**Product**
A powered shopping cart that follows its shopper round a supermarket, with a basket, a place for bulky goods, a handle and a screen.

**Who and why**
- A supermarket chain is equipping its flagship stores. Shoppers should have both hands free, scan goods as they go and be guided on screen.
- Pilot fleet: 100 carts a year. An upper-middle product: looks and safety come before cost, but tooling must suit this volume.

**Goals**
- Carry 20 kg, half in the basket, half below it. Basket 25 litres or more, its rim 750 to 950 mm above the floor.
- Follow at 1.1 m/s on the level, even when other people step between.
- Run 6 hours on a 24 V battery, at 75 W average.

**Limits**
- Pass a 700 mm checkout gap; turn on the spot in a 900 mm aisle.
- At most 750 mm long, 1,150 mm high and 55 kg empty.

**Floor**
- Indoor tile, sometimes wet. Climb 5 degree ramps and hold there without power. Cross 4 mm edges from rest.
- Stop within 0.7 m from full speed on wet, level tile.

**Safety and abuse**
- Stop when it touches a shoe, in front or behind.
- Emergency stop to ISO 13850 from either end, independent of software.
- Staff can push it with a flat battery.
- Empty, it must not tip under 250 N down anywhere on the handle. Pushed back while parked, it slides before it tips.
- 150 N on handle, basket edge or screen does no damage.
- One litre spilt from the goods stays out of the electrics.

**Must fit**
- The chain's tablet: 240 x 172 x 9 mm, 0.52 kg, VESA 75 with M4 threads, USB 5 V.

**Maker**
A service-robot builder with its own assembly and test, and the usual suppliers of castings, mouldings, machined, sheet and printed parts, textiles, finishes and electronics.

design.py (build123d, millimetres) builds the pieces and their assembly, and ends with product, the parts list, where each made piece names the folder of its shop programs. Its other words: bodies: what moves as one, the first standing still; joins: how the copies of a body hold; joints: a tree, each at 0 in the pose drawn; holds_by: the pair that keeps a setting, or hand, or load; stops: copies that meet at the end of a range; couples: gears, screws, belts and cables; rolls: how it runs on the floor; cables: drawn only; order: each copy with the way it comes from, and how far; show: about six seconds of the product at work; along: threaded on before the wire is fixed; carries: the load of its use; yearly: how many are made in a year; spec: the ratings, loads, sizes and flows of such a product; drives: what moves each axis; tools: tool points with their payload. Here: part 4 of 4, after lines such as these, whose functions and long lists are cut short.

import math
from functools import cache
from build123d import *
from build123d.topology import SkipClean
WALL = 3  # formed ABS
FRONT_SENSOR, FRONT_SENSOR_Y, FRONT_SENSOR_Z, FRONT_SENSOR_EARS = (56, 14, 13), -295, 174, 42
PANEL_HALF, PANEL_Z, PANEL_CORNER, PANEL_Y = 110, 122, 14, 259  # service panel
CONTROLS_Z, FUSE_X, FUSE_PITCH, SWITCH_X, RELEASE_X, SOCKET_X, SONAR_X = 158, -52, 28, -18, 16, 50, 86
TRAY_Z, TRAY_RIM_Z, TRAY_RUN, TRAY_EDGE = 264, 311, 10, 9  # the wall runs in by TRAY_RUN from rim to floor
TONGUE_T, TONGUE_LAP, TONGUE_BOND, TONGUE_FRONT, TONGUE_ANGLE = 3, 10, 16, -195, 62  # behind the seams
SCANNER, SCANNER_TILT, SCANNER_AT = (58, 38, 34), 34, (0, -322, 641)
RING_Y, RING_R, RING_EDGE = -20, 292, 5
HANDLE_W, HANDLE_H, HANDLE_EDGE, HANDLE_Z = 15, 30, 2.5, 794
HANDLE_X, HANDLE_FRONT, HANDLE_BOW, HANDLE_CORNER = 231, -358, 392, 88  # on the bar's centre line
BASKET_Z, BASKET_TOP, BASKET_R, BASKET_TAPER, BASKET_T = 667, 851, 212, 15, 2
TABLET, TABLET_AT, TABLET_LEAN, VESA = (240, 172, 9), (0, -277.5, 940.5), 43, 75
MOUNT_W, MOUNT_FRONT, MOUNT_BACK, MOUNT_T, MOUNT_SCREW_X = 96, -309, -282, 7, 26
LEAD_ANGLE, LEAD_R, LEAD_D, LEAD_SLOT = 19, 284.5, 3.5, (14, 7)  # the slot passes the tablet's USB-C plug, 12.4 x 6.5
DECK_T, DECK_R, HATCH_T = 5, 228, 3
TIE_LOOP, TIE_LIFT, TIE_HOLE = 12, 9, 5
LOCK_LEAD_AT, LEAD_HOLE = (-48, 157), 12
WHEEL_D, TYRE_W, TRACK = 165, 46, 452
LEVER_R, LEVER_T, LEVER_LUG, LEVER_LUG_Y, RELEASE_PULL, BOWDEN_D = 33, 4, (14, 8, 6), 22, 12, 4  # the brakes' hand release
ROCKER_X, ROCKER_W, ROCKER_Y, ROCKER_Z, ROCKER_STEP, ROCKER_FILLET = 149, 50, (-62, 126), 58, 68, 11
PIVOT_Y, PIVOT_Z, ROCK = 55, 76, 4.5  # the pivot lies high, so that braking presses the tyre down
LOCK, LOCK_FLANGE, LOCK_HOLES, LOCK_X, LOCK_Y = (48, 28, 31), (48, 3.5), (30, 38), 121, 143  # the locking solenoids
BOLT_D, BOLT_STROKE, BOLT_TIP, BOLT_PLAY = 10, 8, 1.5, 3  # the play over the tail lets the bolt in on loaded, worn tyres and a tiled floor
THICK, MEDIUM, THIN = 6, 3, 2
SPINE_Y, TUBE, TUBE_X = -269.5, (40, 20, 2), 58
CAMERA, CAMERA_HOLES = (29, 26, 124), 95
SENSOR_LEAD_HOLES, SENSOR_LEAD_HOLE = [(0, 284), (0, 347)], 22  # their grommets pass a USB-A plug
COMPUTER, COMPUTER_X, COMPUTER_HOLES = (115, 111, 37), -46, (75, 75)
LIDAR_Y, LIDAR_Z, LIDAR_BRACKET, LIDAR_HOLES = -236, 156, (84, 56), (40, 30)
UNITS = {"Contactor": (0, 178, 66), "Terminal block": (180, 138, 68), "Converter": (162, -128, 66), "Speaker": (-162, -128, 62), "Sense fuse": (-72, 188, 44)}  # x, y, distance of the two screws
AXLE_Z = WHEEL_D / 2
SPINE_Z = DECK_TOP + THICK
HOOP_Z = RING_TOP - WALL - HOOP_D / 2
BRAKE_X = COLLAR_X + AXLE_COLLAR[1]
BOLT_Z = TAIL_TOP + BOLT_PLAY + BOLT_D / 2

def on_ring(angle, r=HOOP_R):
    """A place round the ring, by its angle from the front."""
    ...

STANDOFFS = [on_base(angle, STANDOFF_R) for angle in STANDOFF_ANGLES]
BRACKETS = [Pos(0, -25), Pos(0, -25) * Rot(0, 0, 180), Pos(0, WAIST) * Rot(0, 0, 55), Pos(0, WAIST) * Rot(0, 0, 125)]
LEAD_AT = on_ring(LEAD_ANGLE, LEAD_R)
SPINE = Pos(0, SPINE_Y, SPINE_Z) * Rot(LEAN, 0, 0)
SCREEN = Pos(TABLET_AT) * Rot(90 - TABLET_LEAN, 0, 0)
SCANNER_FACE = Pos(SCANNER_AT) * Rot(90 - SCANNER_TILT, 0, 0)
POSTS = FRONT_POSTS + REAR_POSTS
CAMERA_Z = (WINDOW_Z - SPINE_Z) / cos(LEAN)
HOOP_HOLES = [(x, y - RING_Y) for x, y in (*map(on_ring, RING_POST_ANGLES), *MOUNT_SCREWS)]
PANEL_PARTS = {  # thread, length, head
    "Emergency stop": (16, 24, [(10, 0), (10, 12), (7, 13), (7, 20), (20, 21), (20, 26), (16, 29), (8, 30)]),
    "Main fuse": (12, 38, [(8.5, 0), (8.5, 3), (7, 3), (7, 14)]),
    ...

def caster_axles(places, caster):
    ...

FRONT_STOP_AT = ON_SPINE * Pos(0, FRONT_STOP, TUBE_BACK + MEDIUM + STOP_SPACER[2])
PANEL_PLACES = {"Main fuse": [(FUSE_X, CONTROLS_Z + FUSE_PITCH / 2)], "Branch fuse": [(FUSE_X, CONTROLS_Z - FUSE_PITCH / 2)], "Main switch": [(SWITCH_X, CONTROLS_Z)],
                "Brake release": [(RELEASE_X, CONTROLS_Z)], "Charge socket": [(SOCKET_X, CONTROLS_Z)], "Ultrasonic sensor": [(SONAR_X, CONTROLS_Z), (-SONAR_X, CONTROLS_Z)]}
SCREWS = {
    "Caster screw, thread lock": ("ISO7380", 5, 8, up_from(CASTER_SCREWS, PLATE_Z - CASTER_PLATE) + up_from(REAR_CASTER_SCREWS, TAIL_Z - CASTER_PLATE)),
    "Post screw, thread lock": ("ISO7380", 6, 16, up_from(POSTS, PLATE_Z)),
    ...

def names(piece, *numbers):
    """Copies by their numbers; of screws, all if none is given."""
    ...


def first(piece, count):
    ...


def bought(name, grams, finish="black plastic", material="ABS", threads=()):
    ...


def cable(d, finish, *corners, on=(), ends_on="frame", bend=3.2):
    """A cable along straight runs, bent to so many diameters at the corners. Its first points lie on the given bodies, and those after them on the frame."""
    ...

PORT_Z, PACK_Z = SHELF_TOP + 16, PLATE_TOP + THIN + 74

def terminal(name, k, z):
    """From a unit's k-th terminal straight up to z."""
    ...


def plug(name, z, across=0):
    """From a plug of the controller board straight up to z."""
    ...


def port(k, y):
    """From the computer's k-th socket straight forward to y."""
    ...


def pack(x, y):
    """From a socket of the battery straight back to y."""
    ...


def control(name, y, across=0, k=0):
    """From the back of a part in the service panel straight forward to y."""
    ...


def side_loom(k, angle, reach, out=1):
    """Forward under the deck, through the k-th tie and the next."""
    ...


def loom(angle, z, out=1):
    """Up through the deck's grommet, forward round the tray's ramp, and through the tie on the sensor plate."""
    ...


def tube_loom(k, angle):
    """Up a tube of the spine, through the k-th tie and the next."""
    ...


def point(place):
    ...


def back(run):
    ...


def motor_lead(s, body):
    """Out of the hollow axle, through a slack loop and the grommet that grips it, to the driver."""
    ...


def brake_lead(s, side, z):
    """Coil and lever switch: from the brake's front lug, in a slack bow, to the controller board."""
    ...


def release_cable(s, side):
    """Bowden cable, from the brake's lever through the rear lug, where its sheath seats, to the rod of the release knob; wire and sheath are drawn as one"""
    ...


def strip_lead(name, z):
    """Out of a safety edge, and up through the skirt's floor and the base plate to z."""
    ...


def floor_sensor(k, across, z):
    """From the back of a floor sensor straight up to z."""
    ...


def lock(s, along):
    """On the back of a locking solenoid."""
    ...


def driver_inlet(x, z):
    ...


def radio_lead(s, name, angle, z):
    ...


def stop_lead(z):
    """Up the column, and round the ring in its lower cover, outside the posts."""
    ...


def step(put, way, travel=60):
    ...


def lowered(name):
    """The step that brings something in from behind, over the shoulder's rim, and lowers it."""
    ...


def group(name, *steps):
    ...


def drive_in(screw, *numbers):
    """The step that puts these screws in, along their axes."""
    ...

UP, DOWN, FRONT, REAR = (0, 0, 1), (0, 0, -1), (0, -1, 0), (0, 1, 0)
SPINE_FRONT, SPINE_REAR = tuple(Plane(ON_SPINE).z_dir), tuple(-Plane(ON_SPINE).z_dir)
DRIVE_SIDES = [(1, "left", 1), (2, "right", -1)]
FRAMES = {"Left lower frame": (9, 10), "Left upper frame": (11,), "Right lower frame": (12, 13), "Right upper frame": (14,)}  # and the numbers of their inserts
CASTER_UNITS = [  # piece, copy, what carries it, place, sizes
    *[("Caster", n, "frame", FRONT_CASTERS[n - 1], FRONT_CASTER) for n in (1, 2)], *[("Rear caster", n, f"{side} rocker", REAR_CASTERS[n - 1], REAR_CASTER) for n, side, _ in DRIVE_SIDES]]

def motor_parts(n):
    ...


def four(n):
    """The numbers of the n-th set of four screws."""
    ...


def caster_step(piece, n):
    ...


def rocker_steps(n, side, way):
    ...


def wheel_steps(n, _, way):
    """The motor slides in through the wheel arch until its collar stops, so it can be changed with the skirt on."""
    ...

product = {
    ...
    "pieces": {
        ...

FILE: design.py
        "Lead grommet": bought("slit oval rubber grommet for a 14 x 7 slot, gripping a 3.5 mm lead", 1, "black rubber", "rubber EPDM"),
        "Tray seal": bought("closed-cell EPDM sponge cord 4 mm, by the metre", 4, "black rubber", "foam"),
        "Foot washer": bought("large washer ISO 7093 M6", 2.8, "zinc steel", "mild steel S235"),
        "Sealing washer": bought("bonded sealing washer M4, stainless with EPDM", 0.5, "stainless steel", "stainless steel 304"),
        **{f"{host} cable tie": bought(f"push-mount cable tie for a {TIE_HOLE} mm hole in {sheet} mm sheet", 1, material="PA6") for host, sheet in (("Deck", DECK_T), ("Plate", MEDIUM), ("Tube", TUBE[2]))},
        "Clinch nut": {"bought": "CLINCH M4"},
        "Board standoff": {"bought": "STANDOFF M3x8"},
        "Threaded insert": {"bought": "INSERT M4x8"},
        "Radio insert": {"bought": "INSERT M3x4"},
        **{name: {"bought": f"{standard} M{d}x{length}", "finish": "zinc steel"} for name, (standard, d, length, _) in SCREWS.items()},
    },
    "bodies": {
        "frame": ["Base plate-1"],
        **{f"{side} rocker": [f"{piece}-{n}" for piece in ("Rocker", "Rocker tail", "Axle clamp", "Motor stator", "Brake magnet", "Rear caster plate")] + names("Bush", n, n + 2)
           + names("Clamp screw, thread lock", *four(n)) + names("Tail screw, thread lock", *four(n)) + names("Caster screw, thread lock", *four(n + 2)) for n, side, _ in DRIVE_SIDES},
        **{f"{side} wheel": motor_parts(n) + names("Wheel cap", n) + names("Wheel cap screw, thread lock", n) for n, side, _ in DRIVE_SIDES},
        **{f"{side} {body}": names(piece, n) for n, side, _ in DRIVE_SIDES for body, piece in (("lever", "Brake lever"), ("bolt", "Lock bolt"))},
        "release knob": ["Release knob-1"],
        **{f"caster {part} {k}": names(f"{piece} {part}", n) for k, (piece, n, *_) in enumerate(CASTER_UNITS, 1) for part in ("fork", "wheel")},
    },
    "joins": [
        *[[f"Bush-{k}", f"Rocker-{n}", "press"] for n in (1, 2) for k in (n, n + 2)],
        *[[f"Dowel-{k}", f"Rocker fork-{(k + 1) // 2}", "press"] for k in range(1, 5)],
        *[[name, "Lidar bracket-1", "press"] for name in first("Clinch nut", 2)],
        *[[name, "Electronics bracket-1", "press"] for name in first("Board standoff", 4)],
        # The knurled inserts are melted in
        *[[name, host, "press"] for name, host in zip(first("Threaded insert", 8), 2 * ["Service panel-1"] + 4 * ["Upper insert-1"] + 2 * ["Scanner holder-1"])],
        *[[f"Threaded insert-{k}", f"{frame}-1", "press"] for frame, inserts in FRAMES.items() for k in inserts],
        *[[f"Radio insert-{k}", f"{side.title()} upper frame-1", "press"] for n, side, _ in DRIVE_SIDES for k in (2 * n - 1, 2 * n)],
        *[[name, "Deck-1", "snap"] for name in first("Deck cable tie", 4)],
        ["Plate cable tie-1", "Sensor plate-1", "snap"], *[[f"Tube cable tie-{n}", f"Spine tube-{(n + 1) // 2}", "snap"] for n in range(1, 5)],
        # MIG fillet welds on the spine and ring frame, TIG on the basket
        *[[f"Spine tube-{n}", other, "weld"] for n in (1, 2) for other in ("Spine foot-1", "Spine cap-1", "Sensor plate-1", "Front stop plate-1", f"Spine gusset-{n}")],
        *[[f"Spine gusset-{n}", "Spine foot-1", "weld"] for n in (1, 2)],
        ["Support arm-1", "Sensor plate-1", "weld"], ["Ring hoop-1", "Ring plate-1", "weld"], ["Basket rim-1", "Basket-1", "weld"], ["Basket floor-1", "Basket-1", "weld"],
        *[[name, "Ring hoop-1", "weld"] for name in first("Ring post", len(HOOP_HOLES)) + ["Stop plate-1"]],
        *[[name, "Skirt-1", "glue"] for name in first("Edge strip", 2) + first("Wheel arch", 2) + first("Toe guard", 2) + ["Sensor band-1"]],
        *[[name, "Shoulder-1", "glue"] for name in first("Shoulder bracket", 4) + first("Rear tongue", 2) + ["Left side tongue-1", "Right side tongue-1", "Lower insert-1", "Tray seal-1"]],
        *[[f"{frame}-1", "Column front-1", "glue"] for frame in FRAMES], ["Lidar window-1", "Sensor band-1", "glue"],
        ["Upper insert-1", "Column front-1", "glue"], ["Camera window-1", "Upper insert-1", "glue"], ["Battery pad-1", "Battery strap-1", "glue"],
        *[[name, "Support lid-1", "glue"] for name in ("Basket support-1", "Column liner-1", "Basket pad-1")],
        ["Left handle cuff-1", "Handle-1", "glue"], ["Right handle cuff-1", "Handle-1", "glue"],
        ["Basket rim-1", "Ring top cover-1", "rests"],  # the pad also props the front of the basket's floor
    ],
    "joints": [
        *[{"name": f"{side} suspension", "type": "hinge", "on": "frame", "moves": f"{side} rocker", "at": [s * ROCKER_X, PIVOT_Y, PIVOT_Z], "axis": [1, 0, 0], "range": [-ROCK, ROCK]} for _, side, s in DRIVE_SIDES],
        *[{"name": f"{side} wheel", "type": "hinge", "on": f"{side} rocker", "moves": f"{side} wheel", "at": [s * TRACK / 2, 0, AXLE_Z], "axis": [1, 0, 0]} for _, side, s in DRIVE_SIDES],
        *[{"name": f"{side} lock", "type": "slide", "on": "frame", "moves": f"{side} bolt", "at": [s * LOCK_X, LOCK_Y, BOLT_Z], "axis": [s, 0, 0], "range": [0, BOLT_STROKE]} for _, side, s in DRIVE_SIDES],
        {"name": "brake release", "type": "slide", "on": "frame", "moves": "release knob", "at": [RELEASE_X, PANEL_Y, CONTROLS_Z], "axis": list(REAR), "range": [0, RELEASE_PULL],
         "holds_by": ["Release knob-1", "Brake release-1"]},
        *[{"name": f"{side} brake lever", "type": "hinge", "on": f"{side} rocker", "moves": f"{side} lever", "at": [s * BRAKE_X, 0, AXLE_Z], "axis": [-1, 0, 0], "range": [0, math.degrees(RELEASE_PULL / LEVER_R)]}
          for _, side, s in DRIVE_SIDES],
        *[{"name": f"caster swivel {k}", "type": "hinge", "on": host, "moves": f"caster fork {k}", "at": [*place, caster[-1] - 12], "axis": [0, 0, 1]} for k, (_, _, host, place, caster) in enumerate(CASTER_UNITS, 1)],
        *[{"name": f"caster wheel {k}", "type": "hinge", "on": f"caster fork {k}", "moves": f"caster wheel {k}", "at": list(point(*caster_axles([place], caster))), "axis": [1, 0, 0]}
          for k, (*_, place, caster) in enumerate(CASTER_UNITS, 1)],
    ],
    "stops": [{"joint": f"{side} suspension", "at": at, "between": [f"{piece}-{n}", f"Buffer-{2 * n + k}"]} for n, side, _ in DRIVE_SIDES for at, piece, k in ((-ROCK, "Rocker", -1), (ROCK, "Rocker tail", 0))]
    + [{"joint": f"{side} lock", "at": at, "between": [f"Lock bolt-{n}", f"Lock solenoid-{n}"]} for n, side, _ in DRIVE_SIDES for at in (0, BOLT_STROKE)]
    + [{"joint": "brake release", "at": at, "between": ["Release knob-1", "Brake release-1"]} for at in (0, RELEASE_PULL)],
    "couples": [{"follows": f"{side} brake lever", "drive": "brake release", "ratio": math.degrees(1 / LEVER_R), "cable": True} for _, side, _ in DRIVE_SIDES],
    # The empty cart's tyres lift at 385 N down on the handle; the foot then lands at a lean of 6 degrees, and it would take 530 N to tip it over that.
    "drives": [{"joint": f"{side} wheel", "by": [f"Motor stator-{n}", f"Motor rotor-{n}"], "rated": 5, "peak": 12, "speed": 870, "brake": True} for n, side, _ in DRIVE_SIDES]
    + [{"joint": f"{side} lock", "by": [f"Lock solenoid-{n}", f"Lock bolt-{n}"], "rated": 5, "peak": 10, "speed": 100} for n, side, _ in DRIVE_SIDES],
    "rolls": {"along": list(FRONT), "wheels": [*[[f"{side} wheel", f"Tyre-{n}"] for n, side, _ in DRIVE_SIDES], *[[f"caster wheel {k}", f"{piece} wheel-{n}"] for k, (piece, n, *_) in enumerate(CASTER_UNITS, 1)]]},
    "tools": [{"on": "Basket floor-1", "at": [0, RING_Y, BASKET_Z + BASKET_T], "payload_kg": 10}, {"on": "Tray-1", "at": [0, 0, TRAY_Z + WALL], "payload_kg": 10}],
    "carries": [{"on": ["Basket floor-1"], "newtons": 100}, {"on": ["Tray-1"], "newtons": 100}],
    # Supply: battery 24 V 25 Ah > 30 A fuse > main switch > distribution block. The charge socket goes to the pack's own protected charge port.
    #   24 V 30 A: block > contactor > motor driver > both hub motors (phases, Hall sensors and encoder in one lead each; 15 A peak a motor).
    #   12 V 5 A: block > 5 A fuse > converter > computer; its USB ports (5 V, 3 A in all) feed tablet, lidar, depth camera and barcode reader, its audio output the speaker.
    #   24 V 1.1 A: the same fuse > controller board, which makes 5 V 1 A for both tag radios, both ultrasonic sensors, the front sensor and three floor sensors, and 3.3 V for itself and both safety edges.
    #   Stop circuit, 24 V 1 A: board > emergency stop (both contacts in series, on a 4-pole plug) > the column's emergency stop (its contacts linked in series at the button, on a 2-pole plug) > both brakes (0.3 A each) and both rocker locks (0.13 A each),
    #     and on through the switches of both brake levers > contactor's coil. The driver's enable wire is live only while the coil is.
    #     Either stop, the main switch, a fuse or a flat pack thus cuts the drives and lets the springs apply brakes and locks at once, whatever the program does.
    #     The program can only drop coil, brakes and locks, by the board's MOSFETs. It drops brakes and locks whenever the cart stands, and all three when a safety edge is pressed or a floor sensor loses the floor.
    #     Pulled, the release knob lifts both brakes by its Bowden cables and cuts coil and enable, so that staff can push the cart with no power at all.
    #   Charging: the charger's plug bridges the socket's poles 3 and 4, whose cores run on in the floor sensors' cable to the board. While it is in, the program keeps coil, brakes and locks dropped.
    #   Precharge, 0.6 A for half a second: board (MOSFET, PTC, 47 ohm) > 1 A sense fuse beside the contactor > driver. With it off, the same wire finds a welded contact.
    #   Commands: computer > UART > controller board > CAN > motor driver.
    # The power loom is tied along the left side and the signal loom along the right, so that no cable lies over the battery.
    # The battery's, driver's and speaker's red and black leads are single cores; each other cable holds all the cores to its unit; plugs aren't drawn
    "cables": [
        cable(4, "red", *pack(-80, 165), *back(control("Main fuse", 198, -3))),
        cable(4, "red", *control("Main fuse", 200, 3), *back(control("Main switch", 200, -4))),
        cable(4, "red", *control("Main switch", 208, 4), (SWITCH_X + 4, 208, 227), (120, 172, 227), *back(terminal("Terminal block", 2, 227))),
        cable(4, "black", *pack(80, 172), (160, 172, PACK_Z), (210, 172, PACK_Z), (221, 144, PACK_Z), *back(terminal("Terminal block", 6, PACK_Z))),
        cable(3, "red", *control("Branch fuse", 212, -2.5), (-30, 212, 128), (95, 212, 128), (112, 176, 150), *back(terminal("Terminal block", 3, 150))),
        cable(3, "red", *control("Branch fuse", 217, 2.5), (-28, 217, 128), (98, 217, 128), (116, 181, 150), (170, 176, 150), *back(terminal("Terminal block", 7, 150))),
        cable(4, "red", *terminal("Terminal block", 1, 212), (120, 160, 212), *back(terminal("Contactor", 0, 212))),
        cable(4, "red", *terminal("Contactor", 1, 220), (190, 172, 220), *side_loom(0, 45, 25), (160, -160, 233), *driver_inlet(24, 233)),
        cable(4, "black", *terminal("Terminal block", 5, 239), *side_loom(0, 315, 25), (160, -160, 239), *driver_inlet(14, 239)),
        cable(4, "grey", *terminal("Terminal block", 0, 227), *side_loom(0, 135, 17), *back(terminal("Converter", 0, 222))),
        cable(4, "grey", *terminal("Converter", 1, 205), (130, -172, 205), (40, -172, 205), (25, -172, PORT_Z), *back(port(6, -172))),
        cable(4, "grey", *terminal("Terminal block", 4, 239), side_loom(0, 225, 14)[0], side_loom(0, 225, 34)[1], (116, -40, 222), (70, -40, 210), *back(plug("supply", 210))),
        cable(4, "grey", *pack(SOCKET_X, 170), *back(control("Charge socket", 195))),
        motor_lead(1, "left rocker"), motor_lead(-1, "right rocker"), brake_lead(1, "left", 190), brake_lead(-1, "right", 196),
        cable(3, "grey", *plug("driver", 180), (94, -120, 180), *driver_inlet(46, 180)),
        cable(3, "grey", *plug("computer", 194), (-18, -132, 194), *back(port(5, -132))),
        release_cable(1, "left"), release_cable(-1, "right"),
        cable(3, "yellow", *plug("coil", 232.5, -1.5), *back(side_loom(2, 60, 18)), (-145, 165, 232.5), *back(terminal("Contactor", 2, 232.5))),
        cable(4, "red", *[(UNITS["Contactor"][0] - x, UNITS["Contactor"][1], 149.5) for x in (15.5, 35)], *back(terminal("Sense fuse", 1, 149.5))),
        cable(2, "red", *plug("coil", 236, 2.5), *back(side_loom(2, 0, 16)), (-142, 168, 236), (-80, 174, 236), *back(terminal("Sense fuse", 0, 236))),
        cable(3, "yellow", *plug("locks", 239.5), (-10, -48, 239.5), *back(side_loom(2, 300, 18)), (-145, 157, 239.5), (*LOCK_LEAD_AT, 239.5), (*LOCK_LEAD_AT, BOLT_Z), lock(-1, 7)),
        cable(3, "yellow", lock(-1, -7), lock(1, -7)),
        cable(3, "grey", *plug("left sonar", 232.5), (20, -82, 232.5), *back(side_loom(2, 120, 30)), (-150, 184, 232.5), (SONAR_X, 208, 232.5), *back(control("Ultrasonic sensor", 208))),
        cable(3, "grey", *plug("right sonar", 239.5), *back(side_loom(2, 240, 30)), (-150, 177, 239.5), (-110, 184, 239.5), (-SONAR_X, 208, 239.5), *back(control("Ultrasonic sensor", 208, k=1))),
        cable(3, "grey", *plug("floor sensors", 236), *back(side_loom(2, 0, 26, 0)), *back(floor_sensor(2, -2.5, 236))),
        *[cable(3, "grey", *floor_sensor(k, 2.5 * s, 131), (-s * 90, 232, 131), *back(floor_sensor(1, -2.5 * s, 131))) for k, s in ((2, 1), (0, -1))],
        cable(2, "grey", *control("Charge socket", 228, -4.5), (SOCKET_X - 4.5, 228, 138), *back(floor_sensor(1, 0, 138))),
        cable(3, "grey", *strip_lead("rear edge", 236), *side_loom(2, 180, 20)[:1], side_loom(2, 180, 36)[1], *back(plug("rear edge", 236))),
        cable(3, "grey", *strip_lead("front edge", 204), *back(plug("front edge", 204))),
        cable(3, "grey", *plug("front sensor", 174), (36, -200, 174), (52, -230, 174), (48, -266, 174), (20, -272, FRONT_SENSOR_Z), (20, FRONT_SENSOR_Y + 8, FRONT_SENSOR_Z)),
        cable(3, "grey", *port(4, -150), (0, -182, LIDAR_Z + 10), (0, LIDAR_Y + 38, LIDAR_Z + 10)),
        cable(2, "red", *terminal("Speaker", 0, PORT_Z), (-140, -156, PORT_Z), *back(port(-0.1, -156))),
        cable(2, "black", *terminal("Speaker", 1, PORT_Z), (-142, -160, PORT_Z), *back(port(0.1, -160))),
        cable(4, "grey", *port(3, -145), (COMPUTER_X, -145, 212), (-30, -236, 212), *loom(270, 212), (0, -240, 450), (0, -240, SPINE_Z + SENSOR_LEAD_HOLES[0][1]),
              point(SPINE * Pos(0, -3, SENSOR_LEAD_HOLES[0][1])), point(SPINE * Pos(0, -3, CAMERA_Z + CAMERA[2] / 2))),
        cable(3, "grey", *port(2, -145), (COMPUTER_X - 14, -145, 220), *loom(90, 220), (0, -228, 450), point(SCANNER_FACE * Pos(0, 0, -105)), point(SCANNER_FACE * Pos(0, 0, -SCANNER[2]))),
        cable(3, "yellow", *plug("column stop", 226), (44, -150, 226), (10, -190, 226), *loom(150, 231), *tube_loom(7, 60), (-30, -260, 714), (0, -260, 726), point(FRONT_STOP_AT * Pos(0, 0, -42)), point(FRONT_STOP_AT * Pos(0, 0, -PANEL_PARTS["Emergency stop"][1]))),
        radio_lead(1, "left radio", 330, 208), radio_lead(-1, "right radio", 210, 202), stop_lead(216),
        cable(LEAD_D, "black", *port(1, -145), (COMPUTER_X - 28, -145, 236), (20, -184, 234), *loom(30, 234), *tube_loom(5, 120), (76, -262, 745), (86, -270, 770), (*LEAD_AT, 796), (*LEAD_AT, 858),
              point(SCREEN * Pos(60, -70, -40)), point(SCREEN * Pos(60, -70, -TABLET[2]))),
    ],
    # Each cable is laid and tied as its unit goes in, and both weldments are powder coated before they are fitted
    "order": [
        {"put": ["Base plate-1"]},
        step(first("Motor grommet", 2) + first("Base grommet", 3), UP, 10), step(first("Floor sensor", 3), DOWN), step(first("Floor sensor nut", 3), UP),
        step(first("Deck post", len(POSTS)), UP), drive_in("Post screw, thread lock"),
        caster_step("Caster", 1), caster_step("Caster", 2), step(names("Caster screw, thread lock", 1, 2, 3, 5, 6, 7), DOWN, 110),
        {"put": names("Caster screw, thread lock", 4, 8), "path": [[0, 0, -10], [30, 0, 0], [0, 0, -100]]},  # past the wheels, which the fitter swings aside
        step(["Anti-tip foot-1"], DOWN), step(["Foot washer-1"], DOWN, 70), step(names("Foot screw"), DOWN, 105),
        *[step([f"Lock solenoid-{n}", f"Lock bolt-{n}"], DOWN) for n in (1, 2)], drive_in("Lock screw, thread lock"),
        step(first("Buffer", 4), DOWN, 14), *[s for side in DRIVE_SIDES for s in rocker_steps(*side)],
        step(first("Cover standoff", len(STANDOFFS)), DOWN), drive_in("Standoff screw", *range(1, len(STANDOFFS) + 1)),
        step(["Motor driver-1", *[f"{name}-1" for name in UNITS]], UP, 160), drive_in("Unit screw"), step(first("Mudguard", 2), UP, 160), drive_in("Mudguard screw"),
        group("panel", ["Service panel-1"], step(names("Threaded insert", 1, 2), DOWN, 12),
              step([copy for name, places in PANEL_PLACES.items() for copy in first(name, len(places))] + ["Release knob-1"], REAR, 90),
              step([copy for name, places in PANEL_PLACES.items() for copy in first(f"{name} nut", len(places))], FRONT, 45)),
        step(["@panel"], UP, 160), drive_in("Panel screw"),
        group("deck", ["Deck-1"], step(["Loom grommet-1"], UP, 10), step(first("Deck cable tie", 4), DOWN, 12)), step(["@deck"], UP), drive_in("Deck screw, thread lock"),
        group("skirt", ["Skirt-1"], step(first("Edge strip", 2), DOWN), step(first("Toe guard", 2), DOWN), step(["Wheel arch-1"], (1, 0, 0)), step(["Wheel arch-2"], (-1, 0, 0))), step(["@skirt"], DOWN, 220), drive_in("Skirt screw"),
        *[s for side in DRIVE_SIDES for s in wheel_steps(*side)],
        group("band", ["Sensor band-1"], step(["Lidar window-1"], REAR, 120), step(["Front sensor-1"], REAR, 90), drive_in("Band screw")), step(["@band"], UP, 140),
        group("spine", ["Spine foot-1"], step(first("Spine tube", 2), UP), step(first("Spine gusset", 2), REAR, 160), step(["Sensor plate-1"], SPINE_REAR), step(["Front stop plate-1"], SPINE_FRONT), step(["Spine cap-1"], UP),
              step(["Support arm-1"], SPINE_REAR)),
        step(["@spine"], UP), drive_in("Spine screw, thread lock"),
        group("shoulder", ["Shoulder-1"], {"put": ["Lower insert-1"], "path": [[0, 40, 0], [0, 0, 160]]},
              *[{"put": [f"Shoulder bracket-{n}"], "path": [list(-60 * Plane(place).x_dir), [0, 0, -120]]} for n, place in enumerate(BRACKETS, 1)],
              step(first("Rear tongue", 2) + ["Left side tongue-1", "Right side tongue-1"], DOWN, 120), step(["Tray seal-1"], UP, 20)),
        {"put": ["@shoulder"], "path": [[0, 0, 100], [0, -50, 0], [0, 0, 540]]}, drive_in("Shoulder screw"),
        group("ring frame", ["Ring hoop-1"], step(first("Ring post", len(HOOP_HOLES)), UP, 70), step(["Ring plate-1"], DOWN), step(["Stop plate-1"], REAR)),
        step(["@ring frame"], UP), drive_in("Ring frame screw, thread lock"),
        step(names("Cover standoff", 8, 9, 10, 11), SPINE_REAR), drive_in("Standoff screw", 8, 9, 10, 11),
        step(first("Camera grommet", 2) + ["Plate cable tie-1"] + first("Tube cable tie", 4), SPINE_REAR, 10), step(["Depth camera-1"], SPINE_FRONT), drive_in("Camera screw"),
        *[group(frame, names(frame), step(names("Threaded insert", *inserts), SPINE_REAR, 12)) for frame, inserts in FRAMES.items()],
        group("column", ["Upper insert-1"], step(names("Threaded insert", 3, 4, 5, 6), SPINE_REAR, 12), step(["Camera window-1"], SPINE_FRONT), step(["Column front-1"], SPINE_FRONT, 90),
              *[step([f"@{frame}"], REAR, 80) for frame in FRAMES],
              step(first("Radio insert", 4), REAR, 40), step(first("Tag radio", 2), REAR), drive_in("Radio screw")),
        {"put": ["@column"], "path": [list((TONGUE_LAP + 1) * Plane(SPINE).z_dir), [0, -140, 0]]}, drive_in("Column screw", *four(1), *range(7, 13)),
        step(["Stop spacer-1"], SPINE_FRONT), step(["Emergency stop-2"], SPINE_FRONT), step(["Emergency stop nut-2"], SPINE_REAR),
        group("reader", ["Scanner holder-1"], step(names("Threaded insert", 7, 8), SPINE_REAR, 12), step(["Barcode reader-1"], Plane(SCANNER_FACE).z_dir), drive_in("Scanner screw")),
        step(["@reader"], SPINE_FRONT, 90), drive_in("Column screw", 5, 6),
        step(["Handle-1"], DOWN, 40), drive_in("Handle screw, thread lock"),
        # Lidar, electronics and battery go in through the deck, and come out again with only column back, tray and hatch off.
        group("lidar", ["Lidar bracket-1"], step(first("Clinch nut", 2), UP, 5), step(["Lidar-1"], UP), drive_in("Lidar screw")),
        {"put": ["@lidar"], "path": [[0, 0, 36], [0, 170, 0], [0, 0, 190], [0, 560, 0]]}, drive_in("Lidar bracket screw"),
        group("electronics", ["Electronics bracket-1"], step(first("Board standoff", 4), DOWN, 12), step(["Computer-1"], UP), drive_in("Computer screw"), step(["Controller board-1"], UP), drive_in("Board screw")),
        lowered("@electronics"), drive_in("Bracket screw", 1, 2, 3, 4),
        lowered("Battery cradle-1"), lowered("Battery-1"),
        group("strap", ["Battery strap-1"], step(["Battery pad-1"], DOWN, 110)), lowered("@strap"), drive_in("Battery screw"),
        group("hatch", ["Deck hatch-1"], step(first("Tray spacer", 6), UP), drive_in("Spacer screw")), lowered("@hatch"), drive_in("Hatch screw"),
        {"put": ["Tray-1"], "path": [[0, 0, 49], [0, 560, 0]]}, step(first("Sealing washer", 4), UP), drive_in("Tray screw"),
        {"put": ["Column back-1"], "path": [[0, 80, 0], [0, 0, 50], [0, 500, 0]]}, drive_in("Back screw"),
        step(["Ring top cover-1"], UP, 100), drive_in("Ring top screw"), step(["Lead grommet-1"], UP, 15),
        step(["Emergency stop-1"], REAR), step(["Emergency stop nut-1"], FRONT),
        step(["Left handle cuff-1", "Right handle cuff-1"], UP),
        {"put": ["Ring bottom cover-1"], "path": [[0, 0, -25], [0, 560, 0]]}, drive_in("Ring bottom screw"),
        group("support", ["Support lid-1"], step(["Basket support-1"], DOWN), step(["Column liner-1"], UP)),
        {"put": ["@support"], "path": [[0, 200, 0], [0, 0, -20], [0, 400, 0]]}, drive_in("Support screw"), step(["Basket pad-1"], UP, 200),
        group("basket", ["Basket-1"], step(["Basket floor-1"], DOWN, 20), step(["Basket rim-1"], DOWN, 200)), step(["@basket"], UP, 200),
        step(["Screen mount-1"], UP), drive_in("Mount screw"), step(["Tablet-1"], Plane(SCREEN).z_dir), step(names("Tablet screw"), -Plane(SCREEN).z_dir, 45),
    ],
    "show": [
        {"move": {"roll": 500}, "seconds": 2},
        {"move": {"left lock": BOLT_STROKE, "right lock": BOLT_STROKE}, "seconds": 0.3},
        {"move": {"left lock": 0, "right lock": 0}, "seconds": 0.3},
        {"move": {"roll": 900}, "seconds": 1.5},
        {"move": {f"caster swivel {n}": 180 for n in range(1, 5)}, "seconds": 0.6},
        {"move": {"roll": 0}, "seconds": 2},
    ],
    "spec": {
        "size": [584, 671, 1003],
        "grams": 43000,
        "volts": 24, "watts": 75, "run_hours": 6,
        "loads": [{"on": "Handle-1", "newtons": 150, "way": list(REAR), "at": [0, HANDLE_FRONT, HANDLE_Z + HANDLE_H / 2]},
                  {"on": "Ring hoop-1", "newtons": 150, "way": list(DOWN), "at": [*on_ring(170), HOOP_Z]},
                  {"on": "Screen mount-1", "newtons": 150, "way": list(-Plane(SCREEN).z_dir), "at": list(point(SCREEN * Pos(0, MOUNT_W / 2, -TABLET[2])))}],
    },
}
